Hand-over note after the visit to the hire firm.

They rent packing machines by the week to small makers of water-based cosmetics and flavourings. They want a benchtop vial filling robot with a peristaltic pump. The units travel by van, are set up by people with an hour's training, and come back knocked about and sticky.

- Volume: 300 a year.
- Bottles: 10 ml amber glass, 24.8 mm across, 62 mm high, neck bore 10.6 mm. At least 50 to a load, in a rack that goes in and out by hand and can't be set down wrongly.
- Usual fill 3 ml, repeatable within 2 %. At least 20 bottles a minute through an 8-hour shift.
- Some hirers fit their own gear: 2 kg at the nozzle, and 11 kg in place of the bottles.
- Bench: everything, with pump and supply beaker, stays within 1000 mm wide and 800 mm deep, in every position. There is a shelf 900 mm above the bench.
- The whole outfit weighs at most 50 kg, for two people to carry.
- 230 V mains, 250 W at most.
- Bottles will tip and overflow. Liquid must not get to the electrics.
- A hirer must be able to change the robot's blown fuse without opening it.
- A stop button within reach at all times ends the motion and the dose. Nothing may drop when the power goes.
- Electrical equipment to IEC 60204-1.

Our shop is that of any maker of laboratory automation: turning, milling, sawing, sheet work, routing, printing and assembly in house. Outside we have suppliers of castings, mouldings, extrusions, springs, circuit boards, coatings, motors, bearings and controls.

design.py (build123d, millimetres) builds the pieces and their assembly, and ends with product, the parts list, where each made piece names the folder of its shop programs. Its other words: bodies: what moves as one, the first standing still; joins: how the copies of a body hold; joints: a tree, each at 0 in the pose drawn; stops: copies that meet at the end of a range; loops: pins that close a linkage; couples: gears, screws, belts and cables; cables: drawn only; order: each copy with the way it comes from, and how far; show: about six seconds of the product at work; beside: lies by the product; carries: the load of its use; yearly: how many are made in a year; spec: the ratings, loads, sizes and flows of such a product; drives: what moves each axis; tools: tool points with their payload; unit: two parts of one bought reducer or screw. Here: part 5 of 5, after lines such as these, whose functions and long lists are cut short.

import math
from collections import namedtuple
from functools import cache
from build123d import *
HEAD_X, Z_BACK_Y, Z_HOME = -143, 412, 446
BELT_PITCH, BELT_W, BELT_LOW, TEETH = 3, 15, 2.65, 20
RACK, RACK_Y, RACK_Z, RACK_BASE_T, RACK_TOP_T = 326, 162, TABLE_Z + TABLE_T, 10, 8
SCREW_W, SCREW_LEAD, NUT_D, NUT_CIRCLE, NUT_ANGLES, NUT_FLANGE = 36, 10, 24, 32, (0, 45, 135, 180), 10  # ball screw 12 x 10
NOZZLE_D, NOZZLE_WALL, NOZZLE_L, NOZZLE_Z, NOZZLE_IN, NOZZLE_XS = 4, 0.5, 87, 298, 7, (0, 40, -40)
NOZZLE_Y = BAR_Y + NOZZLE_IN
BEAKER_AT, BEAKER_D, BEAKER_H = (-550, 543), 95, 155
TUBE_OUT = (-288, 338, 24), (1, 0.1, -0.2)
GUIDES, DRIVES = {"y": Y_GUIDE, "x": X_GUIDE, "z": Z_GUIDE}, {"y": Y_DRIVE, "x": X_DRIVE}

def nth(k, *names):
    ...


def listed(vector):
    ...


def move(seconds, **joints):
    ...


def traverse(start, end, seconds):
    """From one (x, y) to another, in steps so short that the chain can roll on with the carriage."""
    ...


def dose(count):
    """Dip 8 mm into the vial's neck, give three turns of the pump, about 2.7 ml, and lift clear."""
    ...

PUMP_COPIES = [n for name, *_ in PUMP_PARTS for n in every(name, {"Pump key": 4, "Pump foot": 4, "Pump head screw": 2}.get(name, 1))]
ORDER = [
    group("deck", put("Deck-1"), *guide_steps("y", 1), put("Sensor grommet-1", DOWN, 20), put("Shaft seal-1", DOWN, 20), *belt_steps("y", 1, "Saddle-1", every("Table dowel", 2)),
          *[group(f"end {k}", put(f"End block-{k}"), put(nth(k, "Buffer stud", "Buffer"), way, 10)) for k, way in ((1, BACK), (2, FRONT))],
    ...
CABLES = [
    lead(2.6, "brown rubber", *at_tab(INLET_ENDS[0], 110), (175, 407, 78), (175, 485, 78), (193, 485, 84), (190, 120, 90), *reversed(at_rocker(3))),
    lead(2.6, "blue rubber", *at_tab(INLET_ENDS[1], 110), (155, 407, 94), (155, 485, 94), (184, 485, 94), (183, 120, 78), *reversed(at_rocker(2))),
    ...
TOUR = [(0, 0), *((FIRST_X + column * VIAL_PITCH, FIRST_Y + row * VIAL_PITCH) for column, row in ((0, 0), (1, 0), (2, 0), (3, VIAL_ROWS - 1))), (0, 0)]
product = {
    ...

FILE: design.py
    "couples": [*[{"follows": f"{key} pulley", "drive": key, "ratio": -360 / (TEETH * BELT_PITCH), "between": nth(k, "Pulley", "Belt jaw"), "belt": f"{key.upper()} belt-1"}
                  for k, key in enumerate(DRIVES, 1)],
                *[{"follows": f"{key} idler", "drive": f"{key} pulley", "between": nth(k, "Idler", "Pulley"), "belt": f"{key.upper()} belt-1"} for k, key in enumerate(DRIVES, 1)],
                {"follows": "z screw", "drive": "z", "ratio": 360 / SCREW_LEAD, "between": ["Ball screw-1", "Ball nut-1"], "unit": True}],
    # Steppers: peak is the holding torque, rated what is left of it at top speed. The pump's own controller runs its motor; the robot starts each dose, and the stop button ends it.
    "drives": [*[{"joint": key, "by": nth(k, "Motor caps", "Motor shaft"), "rated": 62, "peak": 125, "speed": 500} for k, key in enumerate(DRIVES, 1)],
               {"joint": "z", "by": ["Z motor caps-1", "Z motor shaft-1"], "rated": 75, "peak": 310, "speed": 320, "brake": True},
               {"joint": "pump", "by": ["Pump motor caps-1", "Pump motor shaft-1"], "rated": 0.7, "peak": 1.9, "speed": 3600}],
    "tools": [{"on": "Nozzle plate-1", "at": [HEAD_X, NOZZLE_Y, NOZZLE_Z], "payload_kg": 2}, {"on": "Table-1", "at": [0, RACK_Y, RACK_Z], "payload_kg": 11}],
    "cables": CABLES,
    "order": ORDER,
    # The pump is a machine of its own, on its own feet, and only the tube and the start lead tie it to the robot
    "beside": [*PUMP_COPIES, "Beaker-1"],
    "show": [*[step for k, (start, end, seconds) in enumerate(zip(TOUR, TOUR[1:-1], (0.2, 0.3, 0.3, 0.9)), 1) for step in (*traverse(start, end, seconds), *dose(k))],
             move(0.2, z=0), *traverse(*TOUR[-2:], 0.9)],
    "carries": [{"on": ["Table-1"], "newtons": 110}, {"on": ["Nozzle plate-1"], "newtons": 20}],
    "spec": {"grams": 41000, "volts": 230, "watts": 250,
             "flows": [{"of": "water", "bar": 1, "in": [BEAKER_AT[0] + 13.6, BEAKER_AT[1], 14], "out": listed(Vector(TUBE_OUT[0]) - 2 * Vector(TUBE_OUT[1])), "bore": 2.5},
                       {"of": "water", "bar": 1, "in": [HEAD_X, NOZZLE_Y, NOZZLE_Z + NOZZLE_L - NOZZLE_D], "out": [HEAD_X, NOZZLE_Y, NOZZLE_Z + NOZZLE_D], "bore": 2.5}]},
}
